Kick-off: manual probe station for 150 mm wafers

University labs and failure analysts touch a few chips per wafer with needles and measure them. Automatic machines cost them too much. We'll build a hand-worked wafer probe station: a wafer holder, a platform for the needle positioners and a microscope above. We plan 60 a year at a works cost of at most 12,000 euros each.

Wafer
- 150 mm to SEMI M1, 0.675 mm thick; also 75, 100 and 125 mm. Held by vacuum, loaded with tweezers.
- Every point of the wafer must reach the needles. It is set by hand to 10 µm and turned at least 5° either way.
- The holder is flat within 0.03 mm and insulated to at least 1 GΩ at 500 V.

Needles
- Room for eight positioners of 0.5 kg with magnetic or vacuum feet, each vacuum switched separately.
- One hand lifts all needles at least 4 mm with under 30 N. They stay up when let go, even with the compressed air off.
- Platform height adjusts by at least 12 mm. In normal work it never comes within 1.5 mm of the wafer.
- A hand resting on the platform with 20 N moves a needle tip by less than 20 µm.

Microscope
- For both eyes, from 25x or less to at least 200x, with 15 mm free above the wafer.
- It travels at least 20 mm in X and Y, and gets out of the way for needle changes.

Site
- Bench space 600 x 600 mm; at most 70 kg, so that two people can place it.
- Laboratory at 15 to 30 °C. House vacuum is 0.6 bar below atmosphere, compressed air 6 bar. A separate 12 V, 2 A adapter supplies the light.

We are a small precision machine shop. There is no money for moulds or casting patterns, and one fitter builds each station.

The designer's answer:

## What the wafer and the needles ask

A 150 mm wafer needs at least 150 mm of relative travel on both axes, in steps of 10 µm. The platform carries 8 x 0.5 kg, so 40 N, plus a hand's 20 N on one side. I estimate 200 N to lift the loaded platform without air. I also allow for a hand leaning on the lift lever with 100 N at its stop.

## The wafer travels, the needles stand still

Either the chuck or the needle platform can travel. The platform (the platen) is 456 mm wide for its positioners; moving it 152 mm would sweep 608 mm, more than the bench space. So the chuck travels 152.4 mm on a stacked XY stage.

The platen could stand on four posts, but then four lifts must rise together. I hang it from one column behind the stage and accept the overhang. The same column carries the microscope. A second column behind it, also 118 mm deep, would bring the depth to 609 mm.

## Ten micrometres by hand

Greased dovetails would be simple, but they start in jerks. Each axis gets a hardened way plate with a ground track in both edges, two rails, and two cages of sixteen 4 mm balls. A cage goes half as far as its slide: its end ball reaches 45 + 38 = 83 mm from the middle of a track that ends at 92 mm. Four set screws preload one rail.

The screws are M10x1. Ten micrometres is then 3.6°, or 1.5 mm at the rim of the 48 mm knob. A 5 mm lead would leave 0.3 mm. The price is 152 turns from end to end. Split bronze nuts with a spring take up the play, and a clutch in each knob slips at an obstacle.

The X screw's housing lies in the front edge of the base, flush with its top, because the Y drive passes above it. A yoke and a link reach under the base to the screw's nut. The screw pulls 119 mm ahead of the middle of the ways. At 20 N that is 2.4 N·m of yaw, which the ball rows carry.

## Flat, insulated and good for four wafer sizes

The chuck top is a brass disc, 152.4 mm across and 10 mm thick, lapped and gold plated so that the wafer's back makes contact. It sits in an acetal insulator. Disc springs under the screws keep the joint tight when the acetal creeps.

Four grooved zones have rings of 50, 75, 100 and 125 mm diameter. With their spurs, the first three reach radii of 32.5, 45 and 57.5 mm, so wafers of 75, 100 and 125 mm cover one, two and three zones. A plug in the chuck's rim shuts the outer ones. An M6x0.5 screw pushes a 56 mm arm and turns the chuck by about 0.5° a turn, up to 7.5° either way.

## A platform with a large hole

Aluminium would be lighter, but magnetic feet need steel. The platen is 19 mm mild steel, ground and nickel plated. Its 290 mm opening leaves only a strip 28 mm wide behind it. A steel fork bolted underneath adds 24 mm there, for 43 mm of depth, and its thinner arms run under the wings outside the chuck's reach.

The carriage runs on two 20 mm posts. Platen, fork and positioners weigh about 170 N, some 210 mm ahead of the height screw and air cylinder that carry them: 36 N·m. Over 58 mm between bush centres and two posts, that is about 310 N on each of the carriage's ball bushes, against a rating of 882 N. Two manifolds carry ten vacuum cocks.

## Up with one hand, and staying up

A screw would lift too slowly between dies. A lever turns two eccentrics of 7.3 mm throw through 40°: 2 x 7.3 x sin 20° = 5.0 mm. The load turns the shaft with 200 N x 7.3 mm = 1.5 N·m. A split bronze brake holds it. Disc springs put 750 N across its slit, which its proportions raise to about 1.8 kN on the shaft: 2 x 0.14 x 1,800 N x 6 mm = 3.0 N·m, twice the load. With 500 N it would be 2.0 N·m, a thin margin for a hold that hangs on friction. A thumbscrew adds more.

At the grip, 233 mm from the shaft, lifting takes (1.5 + 3.0) / 0.233 = 19 N. A 100 mm lever would need 45 N. An air cylinder carries 60 N of the platen at 3 bar, but nothing relies on it.

A handwheel sets the height over 50.8 mm. A sprung pin stops the platen at 35.5 mm, with its underside 1.8 mm above the wafer. The pin is pulled only to park the platen.

## Seeing between the needles

The cost aim decides the optics: objectives, eyepieces, lenses and prisms come from catalogues, and the housings are built round them. Objectives of 2.25x, 8x and 25x with 10x eyepieces give 22.5x to 250x. They focus 95 mm below their shoulder and the longest is 74 mm, so 21 mm stays free.

Two crossed pairs of profile rails give the microscope 25.4 mm of travel on each axis. It tips back 30° on a gas spring and latches there. A rack gives the coarse focus; a screw and a 5:1 bell crank give 0.15 mm a turn for the fine one. The 20 W lamp sits in a finned house on the left, behind heat-absorbing glass. A slotted guard drops over the house and is screwed to the lamp arm, as is the floor below it. For a new bulb the guard comes off first; the house then slides out over the floor.

## Sixty a year without patterns

Castings would need patterns, so most bodies and plates are milled from aluminium 6061, with inside corners that suit the cutters. The base weighs about 15 kg. In steel it would weigh 43 kg and take the station to 78 kg. Shafts, screws and knobs are turned from bar. Covers are laser cut flat; the lamp guard and its floor are folded as well, and the guard's corners welded. Way plates are milled soft, hardened and ground, so their holes come first. Both stage axes share one design of rail, lead screw, barrel and knob.

Besides the optics we buy bearings, ball bushes, profile rails, gas springs, cylinder, regulator, gauges, valves, seals and screws.

## Order of assembly

1. Base, X ways, caged balls and carriage; then the X drive.
2. Y axis in the same way, then the hose duct and the chuck on its rotary mount.
3. Column with cam shaft, brake and lever; posts, cylinder, lift and column top.
4. Platen with its fork, manifolds, gauge housing and lamp supply.
5. Microscope transport, arm, microscope, head, lamp and lamp guard; the tilt spring goes on unloaded, with the arm tipped back.
6. Remaining hoses and leads, regulator, gauges and lids.

## Check against the brief

- Wafer sizes: met for wafers centred within 1 mm and with the main flat toward the front; each then covers its open zones. A second flat decides where the spurs end: on a 150 mm wafer one of 37.5 mm lies √(75² - 18.75²) = 72.6 mm from the centre, and spurs that reached 73.5 mm would leak. The flat may be 40 mm long and the wafer 1 mm off centre, which leaves √(75² - 20²) - 1 = 71.3 mm, less the rounded edge: the outer spurs end at 70 mm.
- Loading with tweezers: met. With a 22 mm flat, the front edge of a 75 mm wafer lies √(37.5² - 11²) = 35.9 mm from the centre. The tweezer slot begins at 30 mm, so 5.9 mm can be gripped; from 39.5 mm the wafer would have to be slid forward first. The rings from 75 mm up stop short of the slot on both sides. The price is that the chips over it lie unsupported across 18 mm. This stays open: how far a needle bends the wafer there has to be measured, and the slot made narrower if contact suffers.
- Reach: met, 152.4 mm on both axes. Rotation: met, 7.5° either way.
- Setting to 10 µm: to be tested.
- Flatness of 0.03 mm, and 1 GΩ at 500 V: to be tested.
- Positioners: ports met, ten, each with its own cock; the steel top takes magnets. Room for eight: to be tested with their actual feet.
- Lift: met, 5.0 mm. Grip force: 19 N calculated; to be tested.
- Staying up without air: to be tested. The brake's 3.0 N·m is twice the load of 1.5 N·m, but it hangs on friction; the thumbscrew is the reserve.
- Height adjustment: met, 15.3 mm above the stop. Clearance: 1.8 mm as drawn with the stop in, but not yet shown to hold. The 0.3 mm above the limit must cover the height tolerances of all parts between wafer and platen, and the platen's sag. That sum must be done before release; if it comes out larger, the stop pin moves up.
- Tip movement under 20 N: estimated at 10 µm, to be tested.
- Both eyes: met by the binocular head with its two eyepieces. Magnification: met, 22.5x to 250x. Free height: met, 21 mm. Travel: met, 25.4 mm. Clearing the needles: met by the 30° tilt. The longest objective ends 215 mm ahead of the pivot and 168 mm below it, so its end rises 215 x sin 30° + 168 x (1 - cos 30°) = 130 mm.
- Bench space: met, 534 x 515 mm.
- Mass: about 50 kg by estimate, to be weighed.
- 15 to 30 °C: to be tested.
- House services: met; vacuum and air have their own inlets, and the lamp draws 20 W / 12 V = 1.7 A.
- Cost: not costed; the parts and the one fitter's hours have to be priced against the 12,000 euros before release. Catalogue optics, shared stage parts and the absence of patterns serve it.

Known trade-offs: long stage moves take many turns. The lamp house may reach about 70 °C, which burns: so its guard stands 6 mm clear of the fins and also covers the lamp plate and thumb screws, and the centring knobs above it are acetal. One gap is left: the floor's slot for the lamp's lead is 12 mm wide, and a fingertip pushed up into it can touch the lamp plate, 6.5 mm above the floor's underside. The slot must narrow to 6 mm, which still passes the 4.3 mm lead. The guard slows the air, so the temperatures have to be measured with it on. When parked, the platen lies 14 mm below the chuck's top, so the stage can be wound against it; the knob's clutch then limits the push to an estimated 130 N. Whether the chuck and its spindle take that unharmed is still to be worked out; if not, the clutch springs must be softer.

design.py (build123d, millimetres) builds the pieces and their assembly, and ends with product, the parts list, where each made piece names the folder of its shop programs. Its other words: bodies: what moves as one, the first standing still; joins: how the copies of a body hold; joints: a tree, each at 0 in the pose drawn; stops: copies that meet at the end of a range; loops: pins that close a linkage; couples: gears, screws, belts and cables; followers: pushed along until they touch; springs: their two ends; order: each copy with the way it comes from, and how far; show: about six seconds of the product at work; along: threaded on before the wire is fixed; carries: the load of its use; yearly: how many are made in a year; spec: the ratings, loads, sizes and flows of such a product; tools: tool points with their payload; harnesses: wires and cables with their ends, holds and runs, cut to length. Part 1 of 9:

FILE: design.py
"""Manual probe station for 150 mm wafers: XY stage with vacuum chuck, lifting platen, microscope."""
from contextlib import contextmanager
from math import acos, asin, cos, degrees, pi, radians, sin, sqrt, tan

from build123d import *


# ---------------------------------------------------------------- sizes
# A pair is a span (from, to). Each module has its own datum, named in its heading.

UP, DOWN, LEFT, RIGHT, FRONT, BACK = (0, 0, 1), (0, 0, -1), (-1, 0, 0), (1, 0, 0), (0, -1, 0), (0, 1, 0)
SIDES = (-1, 1)
PITCH = {2: 0.4, 2.5: 0.45, 3: 0.5, 4: 0.7, 5: 0.8, 6: 1, 8: 1.25}
CLEAR = {2: 2.4, 2.5: 2.9, 3: 3.4, 4: 4.5, 5: 5.5, 6: 6.6}
CAP_HEAD = {2: 3.8, 3: 5.5, 4: 7, 5: 8.5, 6: 10}
PAN_HEAD = {2: 4, 2.5: 5, 3: 5.6}
COUNTERBORE = {2: 4.1, 3: 6.2, 4: 7.6, 5: 9.5, 6: 11}
RUN = 0.04  # play of a running fit, taken off the shaft
TIGHT = 0.03  # interference of a press fit
SEAT = 0.01  # interference of a bearing in its housing; half as much on its shaft
PRESSED = 0.02  # a bought pin or bush is pressed into a hole reamed this much under its size
BOND = 0.02  # play of a bonded seat
MILL_R = 3.5  # inside corners left by a 6 mm cutter


def polar(radius, angle):
    return radius * cos(radians(angle)), radius * sin(radians(angle))


def both(half):
    return -half, half


# Base. Datum: its top face, under the middle of the platen's opening.
FOOT_D, FOOT_H, FOOT_WEB = 38, 25, 8
FEET = [(-205, -35), (245, -15), (-190, 245), (225, 245)]
BASE_T, BASE_X = 27, (-238, 283)
BASE_FRONT, BASE_NOTCH, BASE_EDGE_R = -104, (1, -77), 3
BASE_REAR, BASE_CORNER = 310, 70
LEDGE_FRONT, LEDGE_DROP = -97, 15  # seat of the X housing
LEDGE_SCREWS = [(x, -87) for x in (24, 102, 180)]

# XY stage. Datum: the base's top under the chuck's axis (X carriage), the table's top (Y table).
TRAVEL = 152.4
STAGE_X, STAGE_Y = -62, 13  # where the chuck stands, from the middle of its travel
WAY_T, WAY_GAP, WAY_LIFT = 6, 2, 0.5  # way thickness, gap to the rail, rail's height above the way's seat
BALL_D, BALLS, CAGE = 4, range(-45, 46, 6), (97, 6, 1)
CAGE_POCKET, CAGE_LUG, CAGE_MOUTH = 4.1, (1, 0.6, 0.4), 3.7  # width, thickness and height of the lugs that a punch raises on both faces and leans over each ball
BALL_Z, VEE_DEPTH, VEE_RELIEF = 3.25, BALL_D / sqrt(2) - WAY_GAP / 2, 1  # the relief at the track's root lets the grinding wheel run out and holds grease
X_WAY_L, X_WAY_W, X_WAY_Y = 184, 142, 4
Y_WAY_L, Y_WAY_W, Y_WAY_Y = X_WAY_L, 118, 6  # as long as its rails: a cage that has crept to its stop keeps every ball 3.5 inside the track
X_WAY_SCREWS = [(-75, 0), (75, 0), (0, -50), (0, 50)]
Y_WAY_SCREWS = [(u, v) for u in both(60) for v in both(42)]
RAIL_L, RAIL_W, RAIL_HOLE = X_WAY_L, 10, 6
CAGE_STOP_T, CAGE_STOP_REACH = 1, 1.5  # it covers the track and so much of the gap to the way
RAIL_SCREWS, RAIL_SINK = (-76, -38, 0, 38, 76), 3.1
RAIL_FLOAT, RAIL_KEY_HOLE = (4, 7), 4.5  # hole and counterbore that let the adjustable rail shift 0.5; hole over them for the key
PRELOAD_SCREWS = (-57, -19, 19, 57)  # they push that rail onto the balls before it is clamped
LIP_W, LIP_GAP, PLATE_T = 6, 0.2, 6
AXIS_H = WAY_LIFT + WAY_T + PLATE_T
CARRIAGE_X, CARRIAGE_HALF = (-139, 99), X_WAY_W / 2 + WAY_GAP + RAIL_W + LIP_W
CARRIAGE_STEP, CARRIAGE_STEP_Y = 8.5, -80
EAR_X, EAR_FRONT, EAR_SCREW = (-98, -72), -106, (-85, -92)
TABLE_HALF, TABLE_Y = Y_WAY_W / 2 + WAY_GAP + RAIL_W + LIP_W, (-105, 101)
TABLE_SCREW = (-73, -3.5)
YOKE_T, YOKE_X, YOKE_Z = 6, (-103, -25), (-48, -25.5)
YOKE_TOP_SCREWS = [(x, 4.5) for x in (-91, -79)]
LINK_Z, LINK_Y = (-38, -32), (-88, -66)
YOKE_FOOT_SCREWS = [(x, sum(LINK_Z) / 2) for x in (-98, -30)]

# Screw drives. Datum: the screw's axis at the housing's end; z toward the knob, x toward the nut's foot.
X_DRIVE_AT, Y_DRIVE_AT = (203, -115, -14), (-116, -90, 25)
LEAD_D, LEAD = 10, 1
HOUSING_L, FAR_WALL, CHANNEL_HALF = 198, 8, 13
FAR_BORES = ((13 - SEAT, FAR_WALL - 1), (11.5, FAR_WALL))  # seat and shoulder of a 686 bearing
X_HOUSING, X_HOUSING_CORNER = ((-14, 16), (-19, 38)), 12
OIL_HOLE_D, OIL_HOLE_AT, OIL_HOLE_SLANT = 2.5, (4.5, 3.5 - HOUSING_L), 45  # it leads to the far end of the X screw
Y_HOUSING = ((-23, 33), (-12.5, 15))
Y_HOUSING_SCREWS, Y_OIL_HOLE = [(-18, z) for z in (-35, -105, -180)], (0, -35)
NUT_L, NUT_GAP, HALF_NUT_L, NUT_HALF, NUT_PIN = 14, 2, 8, 9, 11.5
NUT_SET = NUT_L + NUT_GAP + HALF_NUT_L
CHANNEL = (FAR_WALL - HOUSING_L, FAR_WALL - HOUSING_L + TRAVEL + NUT_SET)
NUT_SPRING_D, NUT_SPRING_WIRE, NUT_SEAT, HALF_NUT_SEAT = 14, 1.2, 4, 3
NUT_SPRING_L = NUT_SEAT + NUT_GAP + HALF_NUT_SEAT
X_NUT_FOOT, X_NUT_SCREWS = 18, both(5)
Y_NUT_ARM, Y_NUT_SCREWS = 52, [(48, 3.5), (48, 10.5)]
BARREL_D, BARREL_L, SPIGOT_D, SPIGOT_L = 48, 75, 20, 13
SPIGOT_ROOT, SPIGOT_GROOVE = 17, 5.2  # an M5 set screw stands in this groove and takes the thrust at the end stops
THRUST_AT, THRUST_W, THRUST_SHIM, THRUST_SLIDE = 44, 7, (8.1, 12, 1), 22.02  # two 608 bearings with a shim between their inner rings; the second outer ring slides
THRUST_END, LEAD_THREAD = THRUST_AT + 2 * THRUST_W + THRUST_SHIM[2], (CHANNEL[0] - 1, -10)
WAVE_SPRING = (17, 22, 3)  # 100 N: it preloads the pair to five times the stage's thrust
RING_AT, RING_D, RING_T, RING_RELIEF = THRUST_END + WAVE_SPRING[2], 26, 8, 2  # the ring is tightened on a shoulder
LOCK_NUT_T, LOCK_NUT_THREAD = 4, (THRUST_END, THRUST_END + 6)
KNOB_GAP, KNOB_L, KNOB_SCREW = 0.5, 17.5, 4
KNOB_ROOM = (14, 14.5)  # over the clutch's nut
CLUTCH_D, CLUTCH_NOSE, CLUTCH_RECESS, CLUTCH_Z, CLUTCH_FLOOR = 24, 12.5, 16, (THRUST_END + LOCK_NUT_T, 72, 83), 78
CLUTCH_SPRING, CLUTCH_WASHER = (6.2, 12.5, 1.9), (6.4, 12, 1.6)  # 150 N: the knob slips at 0.18 N m, which leaves about 130 N at an obstacle
CLUTCH_THREAD = (CLUTCH_FLOOR + CLUTCH_SPRING[2] + CLUTCH_WASHER[2], 89)
STAGE_PLATE = (61, 20, 0.5)

# Duct for the chuck's hose and lead, on the X carriage.
DUCT_X, DUCT_Y, DUCT_Z = (78, 126), (X_WAY_Y - CARRIAGE_HALF, 130), (18, 34.5)
DUCT_FLOOR, DUCT_TROUGH, LID_T = 22, -66, 1.5
DUCT_SCREWS = [(89, -50), (89, 60)]
STRAP_T, STRAP_TOP, STRAP_SCREWS = 6, 25, [(87.5, z) for z in (9.5, 21)]
DUCT_LID_SCREWS = [(112, -74), (120, 98)]
CLIP_BORE, CLIP_W, CLIP_REACH, CLIP_T = 5, 8, 8, 1
DUCT_CLIPS = [(119, 50, 90), (119, 125, 180)]  # x, y of the bundle and the clip's turn
TABLE_CLIPS = [(42, 94, 180), (81.5, 50, 90)]
BASE_CLIPS = [(118, 170, 0), (-20, 182, 180), (-125, 205, -25), (-145, 268, 20)]

# Chuck rotation. Datum: the chuck's axis on the table's top.
PEDESTAL = ((-26, 59), (-89, 30), (0, 20))
PEDESTAL_ROOM = 16.2
PEDESTAL_OILER = (6, -54)  # a screw shuts the oil hole over the theta arm's tip
PEDESTAL_SCREWS = [(45, 24), (45, -24), (-20, 24), (-20, -24)]
THETA_RANGE = 7.5
THETA_ARM, THETA_TIP, THETA_ARM_Z, SPRING_ARM, SPRING_CRANK = 56, 4, (5, 11), 68, 12
THETA_TRAVEL = round(THETA_ARM * sin(radians(THETA_RANGE)), 1)
THETA_Y, THETA_Z, THETA_D, THETA_LEAD = -68, 10, 6, 0.5
THETA_KNOB_D, THETA_KNOB = 13, (PEDESTAL[0][0] - 19, PEDESTAL[0][0] - 4)
THETA_NUT_L, THETA_NUT_Y = 8, (-6, 18)
THETA_ROOM = (-THETA_TIP - THETA_NUT_L - THETA_TRAVEL, THETA_TRAVEL - THETA_TIP)
THETA_KEEPERS = [(-22.5, 4.4), (21, 2.6)]  # place and diameter of the grooves that hold the screw endwise
THETA_JOURNAL = 15  # the far journal ends here, and the tail beyond it runs clear
THETA_ARM_SCREWS = [polar(4.5, a) for a in (45, 225)]
ANCHOR_W, ANCHOR_Y, ANCHOR_FOOT, ANCHOR_SCREWS = 11, (-43.5, -35.5, -14), 3, [(0, y) for y in (-25, -18)]
PULL_SPRING_D, PULL_SPRING_WIRE, THETA_SPRING_L = 6, 0.8, 55  # length over the hooks
SPRING_POST_D, SPRING_POST_HEAD, SPRING_POST_NECK = 3.5, 5, 2
SPRING_POST_Z, SPRING_POST_WAIST = (-5.5, 6.5), (2, 5)  # from the top of the arm
SPRING_POST_HOOK = sum(SPRING_POST_WAIST) / 2
HOOK_REACH = SPRING_POST_NECK / 2 + PULL_SPRING_WIRE  # from a post's axis to the spring's end
ANCHOR_POST = SPRING_CRANK + 2 * HOOK_REACH - THETA_SPRING_L
ROTARY_D, ROTARY_Z, ROTARY_BOSS = 52, (22, 28), (26, 15)
LEVEL_BOLTS = [polar(20, a) for a in (75, 195, 315)]
SPINDLE_D, SPINDLE_COLLAR, SPINDLE_NOSE, CHUCK_Z = 16, 28, 12, 41
THRUST_WASHER = (16.2, 24, 1)  # a wave spring under it puts 100 N on the collar: the chuck stays seated under 27 N at the wafer's edge
CHUCK_HUB_D, CHUCK_HUB_T, CHUCK_HUB_SCREW = 70, 8.5, -5.2
SPINDLE_SCREWS = [polar(28, a) for a in (30, 150, 270)]

# Chuck, for a 150 mm wafer to SEMI M1. Datum: the insulator's underside.
CHUCK_D, CHUCK_RIM, INSULATOR_H, SKIRT_H = 152.4, 3, 18, 3
CHUCK_SPIGOT, CHUCK_T, SKIRT_BORE = 140, 10, 100
CHUCK_SEAT = INSULATOR_H + CHUCK_RIM - CHUCK_T
RINGS, GROOVE_W, GROOVE_DEPTH, SPURS = (25, 37.5, 50, 62.5), 1, 0.5, (0, 90, 180)
LAND = 2
SPUR_L = 7  # the outermost end 70 from the centre, inside a second flat on a wafer that lies 1 off centre
TWEEZER_W, TWEEZER_FROM, TWEEZER_DEPTH = 18, 30, 2  # it reaches under the edge of a 75 mm wafer
CHUCK_SCREWS = [polar(44, a) for a in (45, 135, 225, 315)]
DISC_STACK, CHUCK_WASHER = (4.2, 8, 2), (4.3, 9, 0.8)  # pressed in 0.4 the stack gives 145 N: 3 MPa on the acetal, and creep or cooling takes a twentieth of it
WASHER_ROOM, HUB_SCREW_SEAT, TOP_SCREW_SEAT = 9.5, 4, 2.5
CHUCK_STUD, CONTACT_SLEEVE, CONTACT_SINK = (22, 54), (3.2, 6, 15), 0.5  # the lead's ring is clamped to the chuck top through metal only
CHUCK_PORT, CHUCK_FEED_PLUG, INSERT_D, INSERT_L = (6, 56), 8, 6, 6  # the port lies 50 from the selector's bore
SELECTOR_D, SELECTOR_R, SELECTOR_Z, SELECTOR_TURN = 7, (29, 76), 5.5, -30  # it faces the user's right hand, clear of the platen when the stage is forward
SELECTOR_SEAL, SELECTOR_DETENT, SELECTOR_PIN, SELECTOR_BORE, SELECTOR_SLOT = 64.9, 69.2, (73, 4.2), (3.8, 35), 1.2
SELECTOR_HEAD_D, SELECTOR_HEAD_AT = 8, 67  # the O-ring passes the cross holes in the wider mouth untouched
DOT_D, DOT_DEPTH, DOT_PITCH, POINTER_R, MARK_R = 1.2, 0.8, 2, 2.5, 6  # the dot on the plug points to as many dots as there are open zones
ZONE_PORTS = [polar(r, SELECTOR_TURN) for r in RINGS]

# Platen. Datum: the middle of its opening, on its underside.
PLATEN_Z, PLATEN_T = 54, 19
PLATEN_HALF, PLATEN_Y, OPENING_D, MOUTH_HALF = 228, (-96, 173), 290, 121
PLATEN_CORNERS = (24, 46)
CARD_HOLES = [(s * x, y) for s in SIDES for x, y in (polar(152.4, a) for a in range(-20, 61, 20))]
PLATEN_SCREW_X, PLATEN_SCREW_RUN, PLATEN_SCREW_SINK = 27, 35, 12
FORK_Y, FORK_T = (155, 189), 24  # the back of the steel fork under the platen, behind the chuck's reach
FORK_ARM_X, FORK_TIP, FORK_ARM_T, FORK_CORNERS = (158, 204), 40, 12, (46, 50)  # its arms lie under the wings and clear the stage
FORK_BACK_SCREWS = [(s * x, 164) for s in SIDES for x in (12, 56, 98, 135)]
FORK_ARM_SCREWS = [(s * sum(FORK_ARM_X) / 2, y) for s in SIDES for y in (50, 115)]
FORK_ROOT_SCREWS, FORK_GRIP = [(x, 181.5) for x in both(17)], (10, 5.5)  # into the carriage; steel under the heads of the back's screws and of the others
FORK_NOTCH_Y, FORK_NOTCH_W = 185, 10  # room for the lift cams
PLATEN_SCREWS = [(x, PLATEN_Y[1] - PLATEN_SCREW_RUN, PLATEN_T / 2) for x in both(PLATEN_SCREW_X)]
PLATEN_EARTH, BASE_EARTH = (-221, 18), (-232, 14)
ACCESSORY_HOLES = [(x, 13) for x in both(145)]  # M4, in the front faces
MANIFOLD_AT, MANIFOLD, MANIFOLD_LIFT = (115, 105), (78, 13, 14), 33
MANIFOLD_SCREWS = [(x, -2.5) for x in both(34.5)]
COCKS, COCK_Y, COCK_D = [13 * k for k in range(-2, 3)], -1, 5
COCK_FOOT, COCK_SEAL, COCK_KEEPER, COCK_ROOT = 3.2, 8.3, 11.3, 3.4  # heights of the plug's end, its O-ring and its keeping screw
STEM_L, STEM_SPIGOT, COCK_BORE, COCK_KNOB, COCK_SLOT = 13, 3, 1.8, (10, 7), 0.6
GALLERY_D, GALLERY_L = 3, 37.5  # drilled so far from the elbow's end, the rest from the plug's
GALLERY_Y, GALLERY_Z, ELBOW_TILT, BRACKET_W, BRACKET_T, BRACKET_REACH = 2.3, 5.7, 10, 8, 4, 63

# Column and platen lift. Datum: the base's top, midway between the guide posts.
COLUMN_Y, COLUMN_HALF, SIDE_T = 242, 57, 10
SIDE_Y, COLUMN_H, BACK_T = (-52, 63), 200, 3
TOP_HALF, TOP_T, TOP_FRONT = 60, 12, -92
SIDE_SCREWS, SIDE_DOWELS = (-20, 54), (-42, 22)
BACK_SCREWS = (20, 180)
AIR_HOLE = (39, 8)
POST_X, POST_D, POST_Z, BUSH_D, BUSH_L = 21, 20, (-10, COLUMN_H + 5), 32, 42
SHAFT_Y, SHAFT_Z, SHAFT_D, SHAFT_X = -36, 60, 12, (-57, 277)
SHAFT_BUSH_D, SHAFT_BUSH_L = 16, 8
LEVER_SWING, CAM_THROW, CAM_R, CAM_T, CAM_HUB, CAM_X = 40, 7.3, 16.5, 6, 10, 41
CAM_PIN = CAM_T + CAM_HUB / 2
LIFT = 2 * CAM_THROW * sin(radians(LEVER_SWING / 2))
ROLLER_D = 16
ROLLER = (SHAFT_Y - CAM_THROW * cos(radians(LEVER_SWING / 2)), SHAFT_Z - LIFT / 2 + CAM_R + ROLLER_D / 2)
LIFT_HALF, LIFT_H, CHEEK_T, CHEEK_HALF, BLOCK_HALF, BLOCK_REAR = 41.5, BUSH_L, 5, 22, 20, 57
CHEEK_SCREWS = [(y, z) for y in both(15.5) for z in (9, 33)]
SLIDE_HALF, SLIDE_Z, SHELF_T, NECK_HALF = 40.5, (LIFT_H, 107), 14, 34
SLIDE_TOP = LIFT_H + 100  # two ball bushes on each post take the platen's overhang as radial load, 315 N each
HEIGHT_TRAVEL, WORK_HEIGHT = 50.8, 36  # the chuck passes under the platen from the second height on
INDEX_PIN, INDEX_THREAD = (5, 5.5), 11.5  # index plunger M10x1: diameter and reach of its pin, length of its thread
DOWN_STOP, DOWN_STOP_THREAD, DOWN_STOP_SLEEVE = WORK_HEIGHT - 0.5, 17.5, (10.2, 14, 12)  # its pin springs under the carriage and stops the platen 1.8 above the wafer; it is pulled only to park
DOWN_STOP_AT = (-12, SLIDE_Z[0] + DOWN_STOP - INDEX_PIN[0] / 2)  # on the left cheek, so that the lever only adds to that height
DOWN_STOP_X = LIFT_HALF + CHEEK_T + DOWN_STOP_SLEEVE[2]
DOWN_STOP_BITE = SLIDE_HALF - DOWN_STOP_X + DOWN_STOP_THREAD + INDEX_PIN[1]
HEIGHT_TICKS, TICK_W, TICK_DEPTH = range(WORK_HEIGHT - 35, WORK_HEIGHT + 16, 5), 1, 0.3  # read against the platen's top; the long one marks that height
JACK, BALANCER = (22, 39), (-24.5, 39)
JACK_KEEPER_W, JACK_KEEPER_T, JACK_BORE = 30, 2, 19  # the bore clears the 608 bearing's inner ring and shield
JACK_KEEPER_SCREWS = [(x, y) for x in both(11) for y in both(11)]
JACK_TOP, JACK_STEM, HANDWHEEL_D, HANDWHEEL_T, CRANK_R = 302, 12, 52, 12, 19  # the crank swings above the microscope's arm
HANDLE_D, HANDLE_L, HANDLE_BORE, HANDLE_SEAT = (11, 14), 32, 7, 26  # the spindle's head lies over the seat
HANDLE_STUD, HANDLE_HEAD, HANDLE_SLOT = 10, (9.5, 4), (1.5, 1.5)  # M5 stud
HANDLE_TOP = HANDLE_SEAT + 0.2 + HANDLE_HEAD[1]
JACK_STOP = SLIDE_Z[1] + HEIGHT_TRAVEL - LIFT_H  # the collar of the height screw, above its bearing
BALANCER_W, BALANCER_L, BALANCER_VENT, BALANCER_HOLES = 29, 89.5, 75.5, [(-10, -10), (10, 10)]
BALANCER_BORE, BALANCER_ROD = 16, 8  # 80 N at the regulator's limit of 4 bar, half of the bare platen's weight
PLATEN_WALL_T = 20  # the carriage behind the platen
FEED_Y, FEED_Z, CROSS_Z = -64, 76, (102, 97)  # vacuum passages to the left and the right manifold

# Lever block. Datum: the shaft's axis at the block's left face.
LEVER_BLOCK_X, LEVER_BLOCK = 246, ((0, 36), both(28), (-SHAFT_Z, 23))
LEVER_BLOCK_SCREWS = [(18, y) for y in both(17)]
HUB_X, HUB_W, HUB_R, HUB_NOSE, HUB_NECK, LEVER_RISE = 25, 12, 13, 22, 9.5, 7
HUB_ROOM_FRONT, HUB_ROOF, HUB_PLAY = -17, 19, 0.4
LEVER_D, LEVER_L, GRIP_L, GRIP_D = 11, 180, 62, (15, 20)
LEVER_SPIGOT, LEVER_STUD, GRIP_THREAD = (9, 12), 18, 21
LOCK_AT, LOCK_KNOB_D, LOCK_NECK, LOCK_THREAD, COLLAR_D, COLLAR_L = (18.5, 18), 23, 8, (-20, -2), 22, 12
LOCK_GRIP, LOCK_TOP, LOCK_DOME = (19, 25), 33, 6  # from the shoulder that bears on the brake
BRAKE_X, BRAKE_EAR = (SHAFT_BUSH_L + 0.1, HUB_X - HUB_W / 2 - 0.1), (23, HUB_R + 0.5)  # behind the hub its ears are wider
BRAKE_Y, BRAKE_TOP, BRAKE_SLIT, BRAKE_REBATE = (-8.5, 26), 9, 3.2, 4.5
DRAG_AT, DRAG_STACK = (13.5, 10), (5.2, 10, 3.2)

# Gauge housing. Datum: its front left corner on the base.
PANEL_AT, PANEL_W, PANEL_H, PANEL_D = (-220, 198), 152, 166, 34
LEG_W, ARM_Z, PANEL_WALL, PANEL_FRONT, PANEL_BACK_T = 42, 120, 3, 4, 2
PANEL_SCREWS = [(10, 17), (32, 17)]
PANEL_BACK_SCREWS = [(21, 5), (6, 160), (146, 160), (146, 126)]
GAUGES, GAUGE_Z = (55, 100), 143
TOGGLES, TOGGLE_Z, TOGGLE_SWING = (9.5, 31.5), 92, 30
SWITCH_PLATE = ((1, 41), (53, 100))
VALVE_BLOCK = ((3.2, 38.8), (PANEL_FRONT, PANEL_D), (78, 112))
SUPPLY_X, SUPPLY_Y, OUTLET_Y, GAUGE_PORT_Z = 20.5, 15, 23, 105
REGULATOR_W, REGULATOR_Z, BOWL_THREAD, REGULATOR_SCREWS = 32, (-61, 11), 22, [(x, -10) for x in both(11)]
INLET_AT, INLET_BLOCK, INLET_PORTS, INLET_Z = (-80, 302), (38, 12, 16), both(6), 6  # house vacuum on the right, air on the left
INLET_SCREWS = [(x, 0) for x in both(15)]
BNC_AT, BNC_WEB, BNC_THREAD, BNC_PITCH, BNC_TAIL = (-31, 8), (-41, 3), 9.5, 0.794, 14  # 3/8-32 UNEF bulkhead jack

# Bought fittings, detents and gauges.
BARB_L, BARB_THREAD, ELBOW_AT, UNION_L = 10, 3.5, 6, 13
G_EIGHTH, G_EIGHTH_PITCH = 9.73, 0.907  # G1/8
PLUNGERS = {4: (9, 2.5, 0.8), 6: (14, 3.5, 1)}  # for each thread: length, ball, stroke
CLICK_D = 2.4  # the turret's ball climbs out of this hole on a 43 degree flank
DETENT_D, DETENT_GAP = 1.6, 0.2  # the balls of changer and zone selector climb a 40 degree flank; gap at the plunger's nose
DETENT_SUNK = sqrt(PLUNGERS[4][1] ** 2 - DETENT_D ** 2) / 2 - DETENT_GAP  # the seated ball's centre lies this far inside the plunger's nose
CLICK_SUNK = sqrt(PLUNGERS[6][1] ** 2 - CLICK_D ** 2) / 2 - 0.1
CLICK_PRESSED = CLICK_SUNK + PLUNGERS[6][2] - PLUNGERS[6][1] / 2
GAUGE_D, GAUGE_DEPTH, GAUGE_BEZEL = 39, 26, 6
GAUGE_STUD, GAUGE_TIP, GAUGE_FLATS, GAUGE_NECK = 8, (4, 2), 14, 8  # the tip centres the sealing washer
GAUGE_PORT, GAUGE_SEAL = ((G_EIGHTH, 8), (4.2, 9)), (4.2, 8.4, 2.4)  # the stud squeezes the washer to 2 on the port's floor
GAUGE_DIAL, GAUGE_SWEEP = GAUGE_NECK + GAUGE_DEPTH - 5, 270
VACUUM_READING = 45  # degrees from zero at which the pointer stands

# Lamp supply box. Datum: the middle of its underside.
LAMP_VOLTS, LAMP_WATTS = 12, 20
BOX_AT, BOX, BOX_WALL, BOX_FLOOR = (128, 234), (120, 76, 28), 4, 4
BOX_SCREWS = [(-24, 12), (34, -12)]
BOX_LID_SCREWS = [(x, y) for x in both(56) for y in both(34)]
BOARD_AT, BOARD, BOARD_LIFT = (-14, -14), (72, 36, 1.6), 3
BOARD_HOLE_D, BOARD_HOLES = 3.2, [(x, y) for x in both(32.5) for y in both(14.5)]
SOCKET_Z, LAMP_ENTRY, JACK_X, EARTH_SOCKET = 16, -44, -18, 36
DIMMER_Y, SWITCH_Y, SWITCH_PIVOT, SWITCH_SWING = -7, 14, 6.9, 20
SWITCH_CASE, SWITCH_TAGS, SWITCH_TAG_END = (13.2, 7.9, 9.7), (0, 4.7), -13.9

# Microscope transport. Datum: the middle of the levelling plate's top; each axis runs along its own x.
SCOPE_X = 3
TRANSPORT_Y, TRANSPORT_T, LEVEL_GAP = 195, 8, 2
TRANSPORT_HALF, SCOPE_TRAVEL = 45, 25.4
LEVEL_JACKS = [(50, -36), (50, 49), (-55, 0)]  # each lock screw passes through its jack, so that tightening it doesn't bend the plate
LEVEL_D, LEVEL_PITCH, LEVEL_PAD, LEVEL_NUT = 10, 0.75, (5.3, 10, 1), (12, 2.5)
LEVEL_FOOT, LEVEL_HEAD, LEVEL_FLATS, LEVEL_TOP = 7.5, 8.8, 8, 6.5
LEVEL_THREAD = (-TRANSPORT_T, LEVEL_NUT[1] + 1)
GUIDE_L, GUIDE_Y, GUIDE_H, GUIDE_HOLES = 80, 30, 13, (-25, 0, 25)  # size 12 miniature profile rail
RUNNER_HOLES = [(x, y) for x in both(10) for y in both(10)]
FINE_D, FINE_LEAD, FINE_NUT_L, FINE_HALF, FINE_SCREWS, FINE_Y = 8, 0.75, 18, 12, [(0, y) for y in both(8)], 3.5
PILLOW_L, FINE_KNOB_AT, FINE_KNOB = 10, 60, (24, 12)
PILLOW_AT = (FINE_NUT_L + SCOPE_TRAVEL + PILLOW_L) / 2
FINE_THREAD, KNOB_SEAT = PILLOW_AT - PILLOW_L / 2 - RUN, 9
REAR_KNOB_AT, REAR_PILLOW_AT = 125, 106  # the Y knob stands free behind the column
RETURN_POSTS = [(-32, -12.5), (40, -12.5)]  # fixed and moving end of the spring that takes up the screw's play

# Tilting arm. Datum: its pivot.
PIVOT_Y, PIVOT_H, PIVOT_D, TILT = 20, 13, 8, 30
ARM_HALF, LUG_T, INDEX_R = 32, 12, 20
LUG_Y, LUG_H, LUG_R = (-19, 33), 40, 8
ARM_FOOT, ARM_TOP, ARM_STEP = -43, 52, -71.5  # ends and back of the focus way
STAY_FOOT, STAY_HEAD, STAY_X = (-26.5, -9), (-100, 45), -51  # eyes of the gas spring that balances and damps the tilt: its full 105 apart at the heel stop
STAY_TUBE, STAY_ROD, STAY_EYE, STAY_END = (15, 50), (6, 45), (6.1, 12, 6), 16
STUD_D, STUD_FLATS, STUD_THREAD, STUD_PIN, STUD_CLIP = 14, 12, (-8, -1.5), (6, 8.5), 6.2  # M6

# Microscope. Datum: the optical axis at the body's underside.
BODY_HALF, BODY_Y, BODY_Z = 46, (-49, 88), (5, 78)
BROW_HALF, BROW_Y, BROW_Z = 49.5, (-56, 28), 48
BODY_ROOM = (both(39), (-43, 80), (5, 72))
FLOOR_SCREWS = [(x, y) for x in both(40) for y in (-44, 82)]
COVER_T, COVER_SCREWS = 2.5, [(x, y) for x in both(44) for y in (-50, 22)]
BADGE_Z, BADGE_SCREWS = (6, 42), [(x, 26) for x in both(39.5)]
FOCUS, FOCUS_AT = (-20, 25), (126, 24)
FOCUS_PLATE, FOCUS_EARS = (both(ARM_HALF), (98, 108), (-12, 118)), (42, 14)
DOVETAIL_HALF, DOVETAIL_H, GIB_BACK, GIB_SCREWS, GIB_PIN = 14, 8, 22, (6, 48, 89), 68  # 60 degrees, greased
FOCUS_STOP = (-11, 85)
MODULE, PINION_TEETH, RACK_HALF, RACK_TEETH, RACK_SCREWS = 0.5, 20, 6, (-22, 24), (-6, 58)  # teeth below and above the pinion
FOCUS_KNOB_D, FOCUS_KNOB_X, FOCUS_KNOB_RIM, FOCUS_HUB_D, PINION_HALF = 40, (65, 89), 14, 24, 56
FOCUS_KNOB_BORE, FOCUS_KNOB_SCREW, FOCUS_STOP_DEPTH = 23, 14, 3
STRUT_D, STRUT_ROD, STRUT_CASE_L, STRUT_STROKE, STRUT_L = 8, 3, 79, 50, 132  # the gas spring that carries the microscope's 63 N; length between its studs
STRUT_STUD, STRUT_PITCH, STRUT_STUD_L = 3.5, 0.6, 5  # M3.5
STRUT_Y, STRUT_TOP = 137.8, FOCUS_PLATE[2][1]
STRUT_FLOOR = STRUT_TOP - STRUT_L + STRUT_STROKE / 2 + sum(FOCUS) / 2
HANGER_HALF, HANGER_T, HANGER_SCREWS = 12, 8, [(x, 7) for x in both(6)]
DRAG_T, DRAG_SPRING = 1.5, 0.8  # friction washer and wave washer at each end of the pinion
FINE_RAILS, FINE_RAIL_L, FINE_RAIL_HOLES = [(x, 40) for x in both(30)], 70, (-30, -10, 10, 30)  # size 9 miniature profile rail
FINE_RUNNER_H, FINE_RUNNER_HOLES, FOCUS_SINK = 10, [(x, y) for x in both(8) for y in both(7.5)], 4.5
CRANK_Z, CRANK_ARMS, CRANK_NOSE, CRANK_PIN, CRANK_PLAY = 49, (10, 50), 4, 5, 0.2  # bell crank of the fine focus: 0.15 mm a turn
MICRO_Z, MICRO_TRAVEL, MICRO_BLOCKS, MICRO_D, MICRO_GROOVE = 104, 5, 28, 12, (5, 14.5)  # its screw; support and nut stand so far to each side
MICRO_BODY = (PILLOW_L / 2 + MICRO_TRAVEL - MICRO_BLOCKS, MICRO_BLOCKS - FINE_NUT_L / 2 - MICRO_TRAVEL)
MICRO_THREAD = (MICRO_BODY[1] + 2, MICRO_BLOCKS + FINE_NUT_L / 2 + MICRO_TRAVEL)
FINE_FOCUS = MICRO_TRAVEL * CRANK_ARMS[0] / CRANK_ARMS[1]
LIFT_PIN = (-CRANK_ARMS[0], CRANK_Z + CRANK_PIN / 2)
DRUM_Z, DRUM_D, DRUM_DETENT, DRUM_SCREW, DRUM_BORE = 52.5, 36, 13, 31, 8
DRUM_BUSH_D, DRUM_BUSH_L, DRUM_BUSH_FLANGE = 10, 9, (15, 1)
DRUM_HALF = BODY_ROOM[0][1] - DRUM_BUSH_FLANGE[1] - 0.05
CHANGER_SWING, CHANGER_OVERRUN, CHANGER_PIN = 90, 2, (16, 270)  # from 1x to 2x; its stops lie just past the clicks; radius and angle of their pin
CLICK_PLATE_T, CLICK_PLATE_SCREWS = 2.5, [polar(12, a) for a in (135, 315)]
DRUM_END = DRUM_HALF - CLICK_PLATE_T
CHANGER_KNOB_D, CHANGER_NECK_D, CHANGER_X = 27, 17, (50, 65.5, 74.5)
BEAM_Z, BEAM_D, MIRROR, PERISCOPE_HALF = 16, 14, (18, 26, 1.5), 11
PERISCOPE_SCREWS = [(x, 28) for x in both(16)]
APEX_Z, TURRET_TILT, SHOULDER = 9, 23, 48  # the objectives' axes meet at the apex
TURRET_R, TURRET_BEARING, TURRET_DETENT = 32.5, (45, 55, 6), 27.5
TURRET_BALL, TURRET_PLAY = 2.4, 0.03  # ball size and the most clearance that the bearing has
TURRET_TOP, TURRET_WALL, OBJECTIVE_SEAT = 27.5, (SHOULDER - 5, SHOULDER + 1.5), 22.5
CLICK_RING_BORE, CLICK_RING_T = 49, 2.5
TURRET_SCREW = (79, 30.5)  # angle and height on the rim
CLICK_SCREWS, CLICK_SCREW_SEAT = [polar(29.6, 45 + 90 * k) for k in range(4)], TURRET_TOP + 10
NOSE_FACE, NOSE_END = TURRET_TOP - CLICK_RING_T - 0.2, TURRET_TOP + TURRET_BEARING[2]
KEEPER_D, KEEPER_T, KEEPER_SCREWS = 47.5, 1.5, [polar(15, a) for a in (90, 210, 330)]
NOSE_SCREWS = [(x, y) for x in both(20) for y in (-8, 12)]
RMS_D, RMS_PITCH = 20.32, 0.706  # RMS objective thread
OBJECTIVE_L = {"2.25x": 58, "8x": 64, "25x": 74}
HEAD_RING_D, HEAD_RING_T, HEAD_SPIGOT, HEAD_CLAMP_Z = 76, 5.5, 50, 75
HEAD_RING_SCREWS = [polar(32, a) for a in (90, 210, 330)]

# Binocular head. Datum: its face between the eyepieces; z toward the eyes.
HEAD_TILT, FOLD_Z, HEAD_REACH = 30, 107, 95
HEAD_HALF, HEAD_Y, CHIN_HALF, CHIN_Y, FACE_T = 68, (-26, 22), 46, -34, 2
FACE_SCREWS = [(x, y) for x in both(64.5) for y in (-21.5, 17.5)]
EYE_HALF = (25, 36)  # eye spacing 50 to 72
EYE_SLIDE, EYE_THREAD, EYEPIECE_D, EYE_TUBE_L = (50, 34, 7.4), 24, 23.2, 33  # M24x0.75; 23.2 mm eyepiece barrel
EYE_NECK, EYE_BORE, EYE_STUB = 28, 20, 4
DIOPTER_D, DIOPTER_LEAD = 30, 1.5  # 2.4 dioptres a turn with a 10x eyepiece
DIOPTER_SEAT, DIOPTER_DRAG, DIOPTER_THREAD, DIOPTER_RELIEF, DIOPTER_SKIRT = 2, 7.5, (11.5, 19.5), (17.5, 20), 30.6
PRISM, SPLITTER, SPLITTER_W = 15, 14, 18
FOLD_APERTURE, FOLD_W, FOLD_RELIEF = 16, 22, 0.5  # inclining prism
FOLD_SEAT = FOLD_Z + FOLD_APERTURE / 2 * tan(radians(HEAD_TILT))
FOLD_HALF, FOLD_FRONT, FOLD_WELLS = 15, -25.5, ((15, 121), (-4, 126.5))  # its room: rear and roof of each step
WHEEL_R, WHEEL_Y, WHEEL_Z, WHEEL_SLOT = 40, (-28, -24), -33, 24.5
WHEEL_ANGLES = [degrees(acos(WHEEL_SLOT / r)) for r in EYE_HALF]
HEAD_TRACK, WHEEL_ROOF = -FACE_T - EYE_SLIDE[2] - 0.1, WHEEL_Y[1] + 0.5
HEAD_FLOORS = (HEAD_TRACK, HEAD_TRACK - (PRISM + 3 * SPLITTER) / 2, -52, -92)  # slides' track, splitter's shelf, prisms' rooms, cores
WHEEL_TICKS = [WHEEL_ANGLES[0] - 90 - degrees(acos(2 * WHEEL_SLOT / spacing)) for spacing in range(50, 71, 5)]
CHIN_SCREWS = [(x, z) for x in both(39) for z in (-8, -66)]

# Illuminator. Datum: the lamp's axis at the body's left face.
LAMP_AT, LAMP_ARM_L, LAMP_ARM_HALF = (60, 44), 65, 24
LAMP_ARM = [((-LAMP_ARM_L, -37), both(LAMP_ARM_HALF), both(LAMP_ARM_HALF)), ((-37, -18), both(LAMP_ARM_HALF), (-26, 22)),
            ((-18, -13), both(21), (-26, 19)), ((-13, 0), both(LAMP_ARM_HALF), (-28, LAMP_ARM_HALF))]  # cell housing, middle, neck, flange
LAMP_ARM_SCREWS = [(-17, -17), (-17, 17), (6, -19.5)]
LAMP_PLATE_SCREWS = [(y, z) for y in both(17) for z in both(17)]
LAMP_PLATE_T, LAMP_HALF, LAMP_PLATE_Z = 5, 47, (-41, 40)
HOUSE_L, HOUSE_HALF, FIN_T, FIN_PITCH, FIN_DEPTH = 45, 36.5, 3, 8, 18
HOUSE_FLANGE, HOUSE_PINS = 10, [(y, 31) for y in both(40)]  # the house hangs on two pins, which keep the lamp centred
HOUSE_LOCK, HOUSE_SCREWS = (-3.5, HOUSE_PINS[0][1]), [(y, -22.5) for y in both(33)]
THUMB_L, THUMB_THREAD, THUMB_NECK_D, THUMB_D, THUMB_GRIP = 11, 7, 5, 8, (6.5, 9.5)  # M3
LAMP_VENTS, BAFFLE_W, BAFFLE_H, BAFFLE_FRONT = (-8, 0, 8), 13, 4, -42
BAFFLE_TONGUE, BAFFLE_GAP, BAFFLE_SCREWS = both(11), 2.5, [(0, y) for y in (-21, -15)]
GUARD_T, GUARD_X, GUARD_Y, GUARD_Z = 1.5, (-52.5, 22.5), 54.5, (-45, 50.5)  # outside of the guard, from the lamp house's open face; it stands 6 clear of the fins
GUARD_FLOOR, GUARD_LUG, GUARD_SCREWS = -46, (32, 22), [(27.5, y) for y in both(15)]  # top of its floor; end and half width of the lugs on the lamp arm
GUARD_SLOT, GUARD_SLOTS, GUARD_ROWS = 4, range(-44, 13, 8), ((-37, -5), (5, 37))  # too narrow for a fingertip
GUARD_KNOB_HOLE, GUARD_LEAD = 11, (1, 12)  # holes for the centring knobs; end and width of the slot for the lamp's lead
LAMP_X, LAMP_ROOM = -11, (24, 26, 31.5)  # filament from the lamp house's open face; depth, half width, half height
LAMP_EARTH = (17, 10)  # the lead's screen ends here and earths the microscope
CENTRING_Y, BRIDGE_H, BRIDGE_ROOF, CARRIER_Z = 19, 8, 2, (19, 24)
CENTRING_TIP, CENTRING_KNOB_AT, CENTRING_STUB = CARRIER_Z[0] - HOUSE_HALF - BRIDGE_H - 2, 10, 4.5
CENTRING_KNOB = ((6, 4), (9, 7.5))  # diameter and end of neck and head
BRIDGE_SCREWS, CENTRING_GROOVE = [(x, 0) for x in both(7)], (-BRIDGE_ROOF - 0.75, -BRIDGE_ROOF - 0.05)  # groove for DIN 6799 2.3
CELL_D, CELL_L, CELL_SCREWS, IRIS_T, IRIS_SWING = 30, 18, (6, 12.5), 5, 25
COLLECTOR_D, CELL_BORE, LENS_RING_D, LENS_RING_T, LENS_RING_SLOT = 25, 23, 27, 2.5, (1.5, 0.8)  # M27x0.5
COLLECTOR_AT, CELL_RELIEF = 5, (LENS_RING_T, LENS_RING_T + 2)
LENS_SPACER, FILTER_T = (COLLECTOR_AT + 2.45, 13.5), 3  # the spacer bears on the lens's curved face
LAMP_PORT, DIFFUSER_T = 16, 2  # the collector lights a ground glass just behind the iris
RELAY_D, RELAY_SEAT = 15, 16  # the relay lens images the iris in the objective's pupil
LAMP_ARM_FRONT_SCREW = (-6.5, -22.5)


# ---------------------------------------------------------------- features

CUT = Mode.SUBTRACT
ACROSS = {"X": Plane.YZ, "Y": Plane.XZ, "Z": Plane.XY}
ALONG = {"X": Vector(RIGHT), "Y": Vector(BACK), "Z": Vector(UP)}
STANDING = (Align.CENTER, Align.CENTER, Align.MIN)


def sketch_plane(axis, at):
    """Square to the axis; sketched in y, z (X), x, z (Y) or x, y (Z)."""
    return Plane(ALONG[axis] * at, ACROSS[axis].x_dir, ACROSS[axis].z_dir)


def block(x, y, z, mode=Mode.ADD):
    with Locations((min(x), min(y), min(z))):
        Box(*(abs(b - a) for a, b in (x, y, z)), align=Align.MIN, mode=mode)


def profile(axis, span, corners, mode=Mode.ADD):
    """An outline extruded over a span; a third number rounds that corner."""
    with BuildSketch(sketch_plane(axis, min(span))) as outline:
        Polygon(*[c[:2] for c in corners], align=None)
        for u, v, radius in (c for c in corners if len(c) == 3):
            fillet(outline.vertices().sort_by_distance((u, v, 0))[0], radius)
    extrude(outline.sketch, abs(span[1] - span[0]), dir=ALONG[axis], mode=mode)


def rounded(axis, span, u, v, radius, mode=Mode.ADD):
    profile(axis, span, [(u[0], v[0], radius), (u[1], v[0], radius), (u[1], v[1], radius), (u[0], v[1], radius)], mode)


def pocket(axis, span, u, v, radius=MILL_R):
    rounded(axis, span, u, v, radius, CUT)


def slot(axis, span, start, end, width, mode=CUT):
    with BuildSketch(sketch_plane(axis, min(span))) as outline:
        SlotCenterPoint(((start[0] + end[0]) / 2, (start[1] + end[1]) / 2), end, width)
    extrude(outline.sketch, abs(span[1] - span[0]), dir=ALONG[axis], mode=mode)


def disc(axis, span, d, at=(0, 0), mode=Mode.ADD):
    with BuildSketch(sketch_plane(axis, min(span))) as outline:
        with Locations(at):
            Circle(d / 2)
    extrude(outline.sketch, abs(span[1] - span[0]), dir=ALONG[axis], mode=mode)


def hexagon(span, across_flats, mode=Mode.ADD):
    profile("Z", span, [polar(across_flats / sqrt(3), 60 * k) for k in range(6)], mode)


def turned(*corners, mode=Mode.ADD):
    """A half section of (diameter, z) corners, revolved about z; a third number rounds that corner."""
    with BuildSketch(Plane.XZ) as section:
        Polygon(*[(c[0] / 2, c[1]) for c in corners], align=None)
        for d, z, radius in (c for c in corners if len(c) == 3):
            fillet(section.vertices().sort_by_distance((d / 2, z, 0))[0], radius)
    revolve(section.sketch, Axis.Z, mode=mode)


def stepped(start, *steps, edge=0.3):
    """A shaft along z from start, in (diameter, up to z) steps, with both ends chamfered."""
    corners, z = [], start
    for d, to in steps:
        corners += [(d, z), (d, to)]
        z = to
    first, last = steps[0][0], steps[-1][0]
    turned((0, start), (first - 2 * edge, start), (first, start + edge), *corners[1:-1], (last, z - edge), (last - 2 * edge, z), (0, z))


def sleeve(bore, d, span, mode=Mode.ADD):
    turned((bore, span[0]), (d, span[0]), (d, span[1]), (bore, span[1]), mode=mode)


def groove(root, at, width):
    sleeve(root, root + 12, (at - width / 2, at + width / 2), CUT)


def thread_start(d, at, way, size=0.7):
    """The chamfer with which a thread on a shaft's step begins; it runs on that way along z."""
    turned((d - 2 * size, at), (d, at), (d, at + way * size), mode=CUT)


def flat(d, span):
    """The seat of a set screw, 0.5 deep, on the +x side of a shaft."""
    block((d / 2 - 0.5, d), both(d), span, CUT)


def aim(point, way, across=None):
    """A place whose z points that way."""
    return Plane(point, x_dir=across, z_dir=way).location


def drilled(points, way, *steps):
    """Holes that enter at the points and run that way, in (diameter, depth) steps."""
    with Locations(*[aim(p, way) for p in points]):
        for d, depth in steps:
            Cylinder(d / 2, depth, align=STANDING, mode=CUT)


def tapped(points, way, d, depth, through=False):
    drilled(points, way, (d, depth), *([] if through else [(d - PITCH[d], depth + 2 * PITCH[d])]))


def reamed(points, way, d, depth):
    """Blind holes for a fit; the drill runs on past the reamer."""
    drilled(points, way, (d, depth), (round(d - 0.2, 1), depth + 1))


def clearance(points, way, d, depth, sink=0):
    drilled(points, way, (CLEAR[d], depth), *([(COUNTERBORE[d], sink)] if sink else []))


def countersunk(points, way, d, depth):
    drilled(points, way, (CLEAR[d], depth))
    with Locations(*[aim(p, way) for p in points]):
        Cone(1.12 * d, d / 2, 0.62 * d, align=STANDING, mode=CUT)


def at_x(x, points):
    return [(x, y, z) for y, z in points]


def at_y(y, points):
    return [(x, y, z) for x, z in points]


def at_z(z, points):
    return [(x, y, z) for x, y in points]


def shifted(points, by):
    return [(u + by[0], v + by[1]) for u, v in points]


def quarter_turned(points):
    return [(-v, u) for u, v in points]


def clip_screws(clips):
    return [(x + polar(CLIP_REACH, turn + 90)[0], y + polar(CLIP_REACH, turn + 90)[1]) for x, y, turn in clips]


def rail_screws(way_width):
    return [(u, s * (way_width / 2 + WAY_GAP + RAIL_HOLE)) for s in SIDES for u in RAIL_SCREWS]


def rail_seats(top, holes):
    """Flat seats for the rails' screws; those of the adjustable rail are oversize."""
    count, (hole, counterbore) = len(RAIL_SCREWS), RAIL_FLOAT
    clearance(at_z(top, holes[:count]), DOWN, 3, PLATE_T, sink=RAIL_SINK)
    drilled(at_z(top, holes[count:]), DOWN, (hole, PLATE_T), (counterbore, RAIL_SINK))


# Places that follow from the sizes above
X_NUT_AT = CHANNEL[0] + TRAVEL / 2 + STAGE_X
Y_NUT_AT = CHANNEL[0] + TRAVEL / 2 - STAGE_Y
LINK_NUT_SCREWS = [(X_DRIVE_AT[0] + X_NUT_AT + NUT_L / 2 - STAGE_X, X_DRIVE_AT[1] + y) for y in X_NUT_SCREWS]
TABLE_NUT_SCREWS = [(Y_DRIVE_AT[0] + x, Y_DRIVE_AT[1] - Y_NUT_AT - z - STAGE_Y) for x, z in Y_NUT_SCREWS]
X_RAIL_SCREWS = shifted(rail_screws(X_WAY_W), (0, X_WAY_Y))  # the fixed rail's, then the adjustable one's
Y_RAIL_SCREWS = shifted(quarter_turned(rail_screws(Y_WAY_W)), (0, Y_WAY_Y))[::-1]
COLUMN_SCREWS = [(s * (COLUMN_HALF - SIDE_T / 2), y) for s in SIDES for y in SIDE_SCREWS]
COLUMN_DOWELS = [(s * (COLUMN_HALF - SIDE_T / 2), y) for s in SIDES for y in SIDE_DOWELS]
POSTS = [(s * POST_X, 0) for s in SIDES]
MANIFOLD_FEET = [(s * MANIFOLD_AT[0] + x, MANIFOLD_AT[1] + BRACKET_REACH) for s in SIDES for x, _ in MANIFOLD_SCREWS]

GUIDE_SCREWS = [(x, s * GUIDE_Y) for s in SIDES for x in GUIDE_HOLES[::2]]
RUNNER_SCREWS = [(x, s * GUIDE_Y + y) for s in SIDES for x, y in RUNNER_HOLES]
PILLOW_SCREWS = [hole for s in SIDES for hole in shifted(FINE_SCREWS, (s * PILLOW_AT, FINE_Y))]
REAR_PILLOW_SCREWS = shifted(FINE_SCREWS, (REAR_PILLOW_AT, FINE_Y))
FINE_NUT_SCREWS = shifted(FINE_SCREWS, (0, FINE_Y))
RETURN_HOOKS = [Vector(*RETURN_POSTS[0], SPRING_POST_HOOK), Vector(*RETURN_POSTS[1], GUIDE_H - SPRING_POST_HOOK)]
RETURN_SPRING_L = (RETURN_HOOKS[1] - RETURN_HOOKS[0]).length + 2 * HOOK_REACH
FINE_RAIL_SCREWS = [(x, z + u) for x, z in FINE_RAILS for u in FINE_RAIL_HOLES]
FINE_RUNNER_SCREWS = [(x + v, z + u) for x, z in FINE_RAILS for u, v in FINE_RUNNER_HOLES]
MICRO_SUPPORT_SCREWS, MICRO_NUT_SCREWS = [shifted(FINE_SCREWS, (s * MICRO_BLOCKS, MICRO_Z)) for s in SIDES]
ARM_REACH = TRANSPORT_Y + PIVOT_Y  # from the optical axis to the pivot
INDEX_AT = polar(INDEX_R, 180 - TILT)
DOVETAIL_Y = (FOCUS_PLATE[1][1], FOCUS_PLATE[1][1] + DOVETAIL_H)
DOVETAIL_FLOOR, RACK_ROOM = DOVETAIL_Y[1] + 0.3, FOCUS_AT[0] - 3
PITCH_R = MODULE * PINION_TEETH / 2
RACK_GAPS = [FOCUS_AT[1] + k * pi * MODULE for k in range(RACK_TEETH[0], RACK_TEETH[1] + 1)]
HEAD_SEAT = BODY_Z[1] + COVER_T + HEAD_RING_T
HEAD_ON_SCOPE = Pos(0, 0, FOLD_Z) * Rot(90 - HEAD_TILT, 0, 0) * Pos(0, 0, HEAD_REACH)
SELECTOR_ON_CHUCK = aim((0, 0, SELECTOR_Z), (*polar(1, SELECTOR_TURN), 0), UP)
SELECTOR_PIN_AT = tuple(Vector(*SELECTOR_PIN).rotate(Axis.Z, SELECTOR_TURN))[:2]
TURRET_ON_SCOPE = Pos(0, 0, APEX_Z) * Rot(180 - TURRET_TILT, 0, 0)
STATIONS = {name: Rot(0, 0, turn) * Rot(0, TURRET_TILT, 0) * Pos(0, 0, SHOULDER) for name, turn in (("25x", 0), ("8x", 90), ("2.25x", 180), ("spare", 270))}
CROSS_CLIPS = [(-38, TRANSPORT_T / 2 + CLIP_REACH, 180)]  # on the cross plate's left edge: y, z of the lamp cable
TOP_CLIPS = [(-40, 42, 270)]  # on the column's top: x, y
BACK_CLIPS = [(-28, 122, 120), (38, 90, 160)]  # on the back cover: x, z


def spot(frame, point=(0, 0, 0)):
    return [round(v, 4) for v in (frame * Pos(*point)).position]


def heading(frame, way=UP):
    return [round(v, 6) for v in (frame * Pos(*way)).position - frame.position]


# ---------------------------------------------------------------- base and stage

def make_base():
    (left, right), (notch_x, notch_y), ledge_end = BASE_X, BASE_NOTCH, X_DRIVE_AT[0] - X_HOUSING_CORNER
    column, under = (0, COLUMN_Y), -BASE_T
    with BuildPart() as base:
        profile("Z", (under, 0), [(left, BASE_FRONT, 2), (notch_x, BASE_FRONT), (notch_x, LEDGE_FRONT, MILL_R), (ledge_end, LEDGE_FRONT), (ledge_end, notch_y, 5.5),
                                  (right, notch_y, 2), (right, BASE_REAR - BASE_CORNER), (right - BASE_CORNER, BASE_REAR), (left + BASE_CORNER, BASE_REAR), (left, BASE_REAR - BASE_CORNER)])
        pocket("Z", (-LEDGE_DROP, 0), (notch_x, ledge_end + 20), (BASE_FRONT - 10, notch_y))
        profile("X", (left - 1, notch_x + 1), [(BASE_FRONT, -LEDGE_DROP / 2), (BASE_FRONT, 0, BASE_EDGE_R), (LEDGE_FRONT, 0), (LEDGE_FRONT, 1), (BASE_FRONT - 1, 1), (BASE_FRONT - 1, -LEDGE_DROP / 2)], CUT)
        clearance(at_z(under, LEDGE_SCREWS), UP, 5, BASE_T, sink=5.5)
        tapped(at_z(under, FEET), UP, 6, 14)
        tapped(at_z(0, shifted(X_WAY_SCREWS, (0, X_WAY_Y)) + shifted(BOX_SCREWS, BOX_AT)), DOWN, 4, 9)
        tapped(at_z(0, clip_screws(BASE_CLIPS) + shifted(INLET_SCREWS, INLET_AT) + [BASE_EARTH]), DOWN, 3, 8)
        clearance(at_z(under, shifted(COLUMN_SCREWS + POSTS, column)), UP, 6, BASE_T, sink=7)
        clearance(at_z(under, shifted(shifted(BALANCER_HOLES, BALANCER), column)), UP, 4, BASE_T, sink=7)
        drilled(at_z(0, shifted(POSTS, column)), DOWN, (POST_D, -POST_Z[0]))
        reamed(at_z(0, shifted(COLUMN_DOWELS, column)), DOWN, 5 - PRESSED, 10)
        clearance(at_z(under, shifted(LEVER_BLOCK_SCREWS, (LEVER_BLOCK_X, COLUMN_Y + SHAFT_Y)) + shifted(PANEL_SCREWS, PANEL_AT)), UP, 6, BASE_T, sink=7)
    return base.part


def ball_track(height):
    """The section of a 90 degree track, as (depth, z) from its lower lip to its upper one."""
    lower = [(0, -VEE_DEPTH), (VEE_DEPTH - VEE_RELIEF / 2, -VEE_RELIEF / 2), (VEE_DEPTH, -VEE_RELIEF / 2)]
    return shifted(lower + [(depth, -z) for depth, z in reversed(lower)], (0, height))
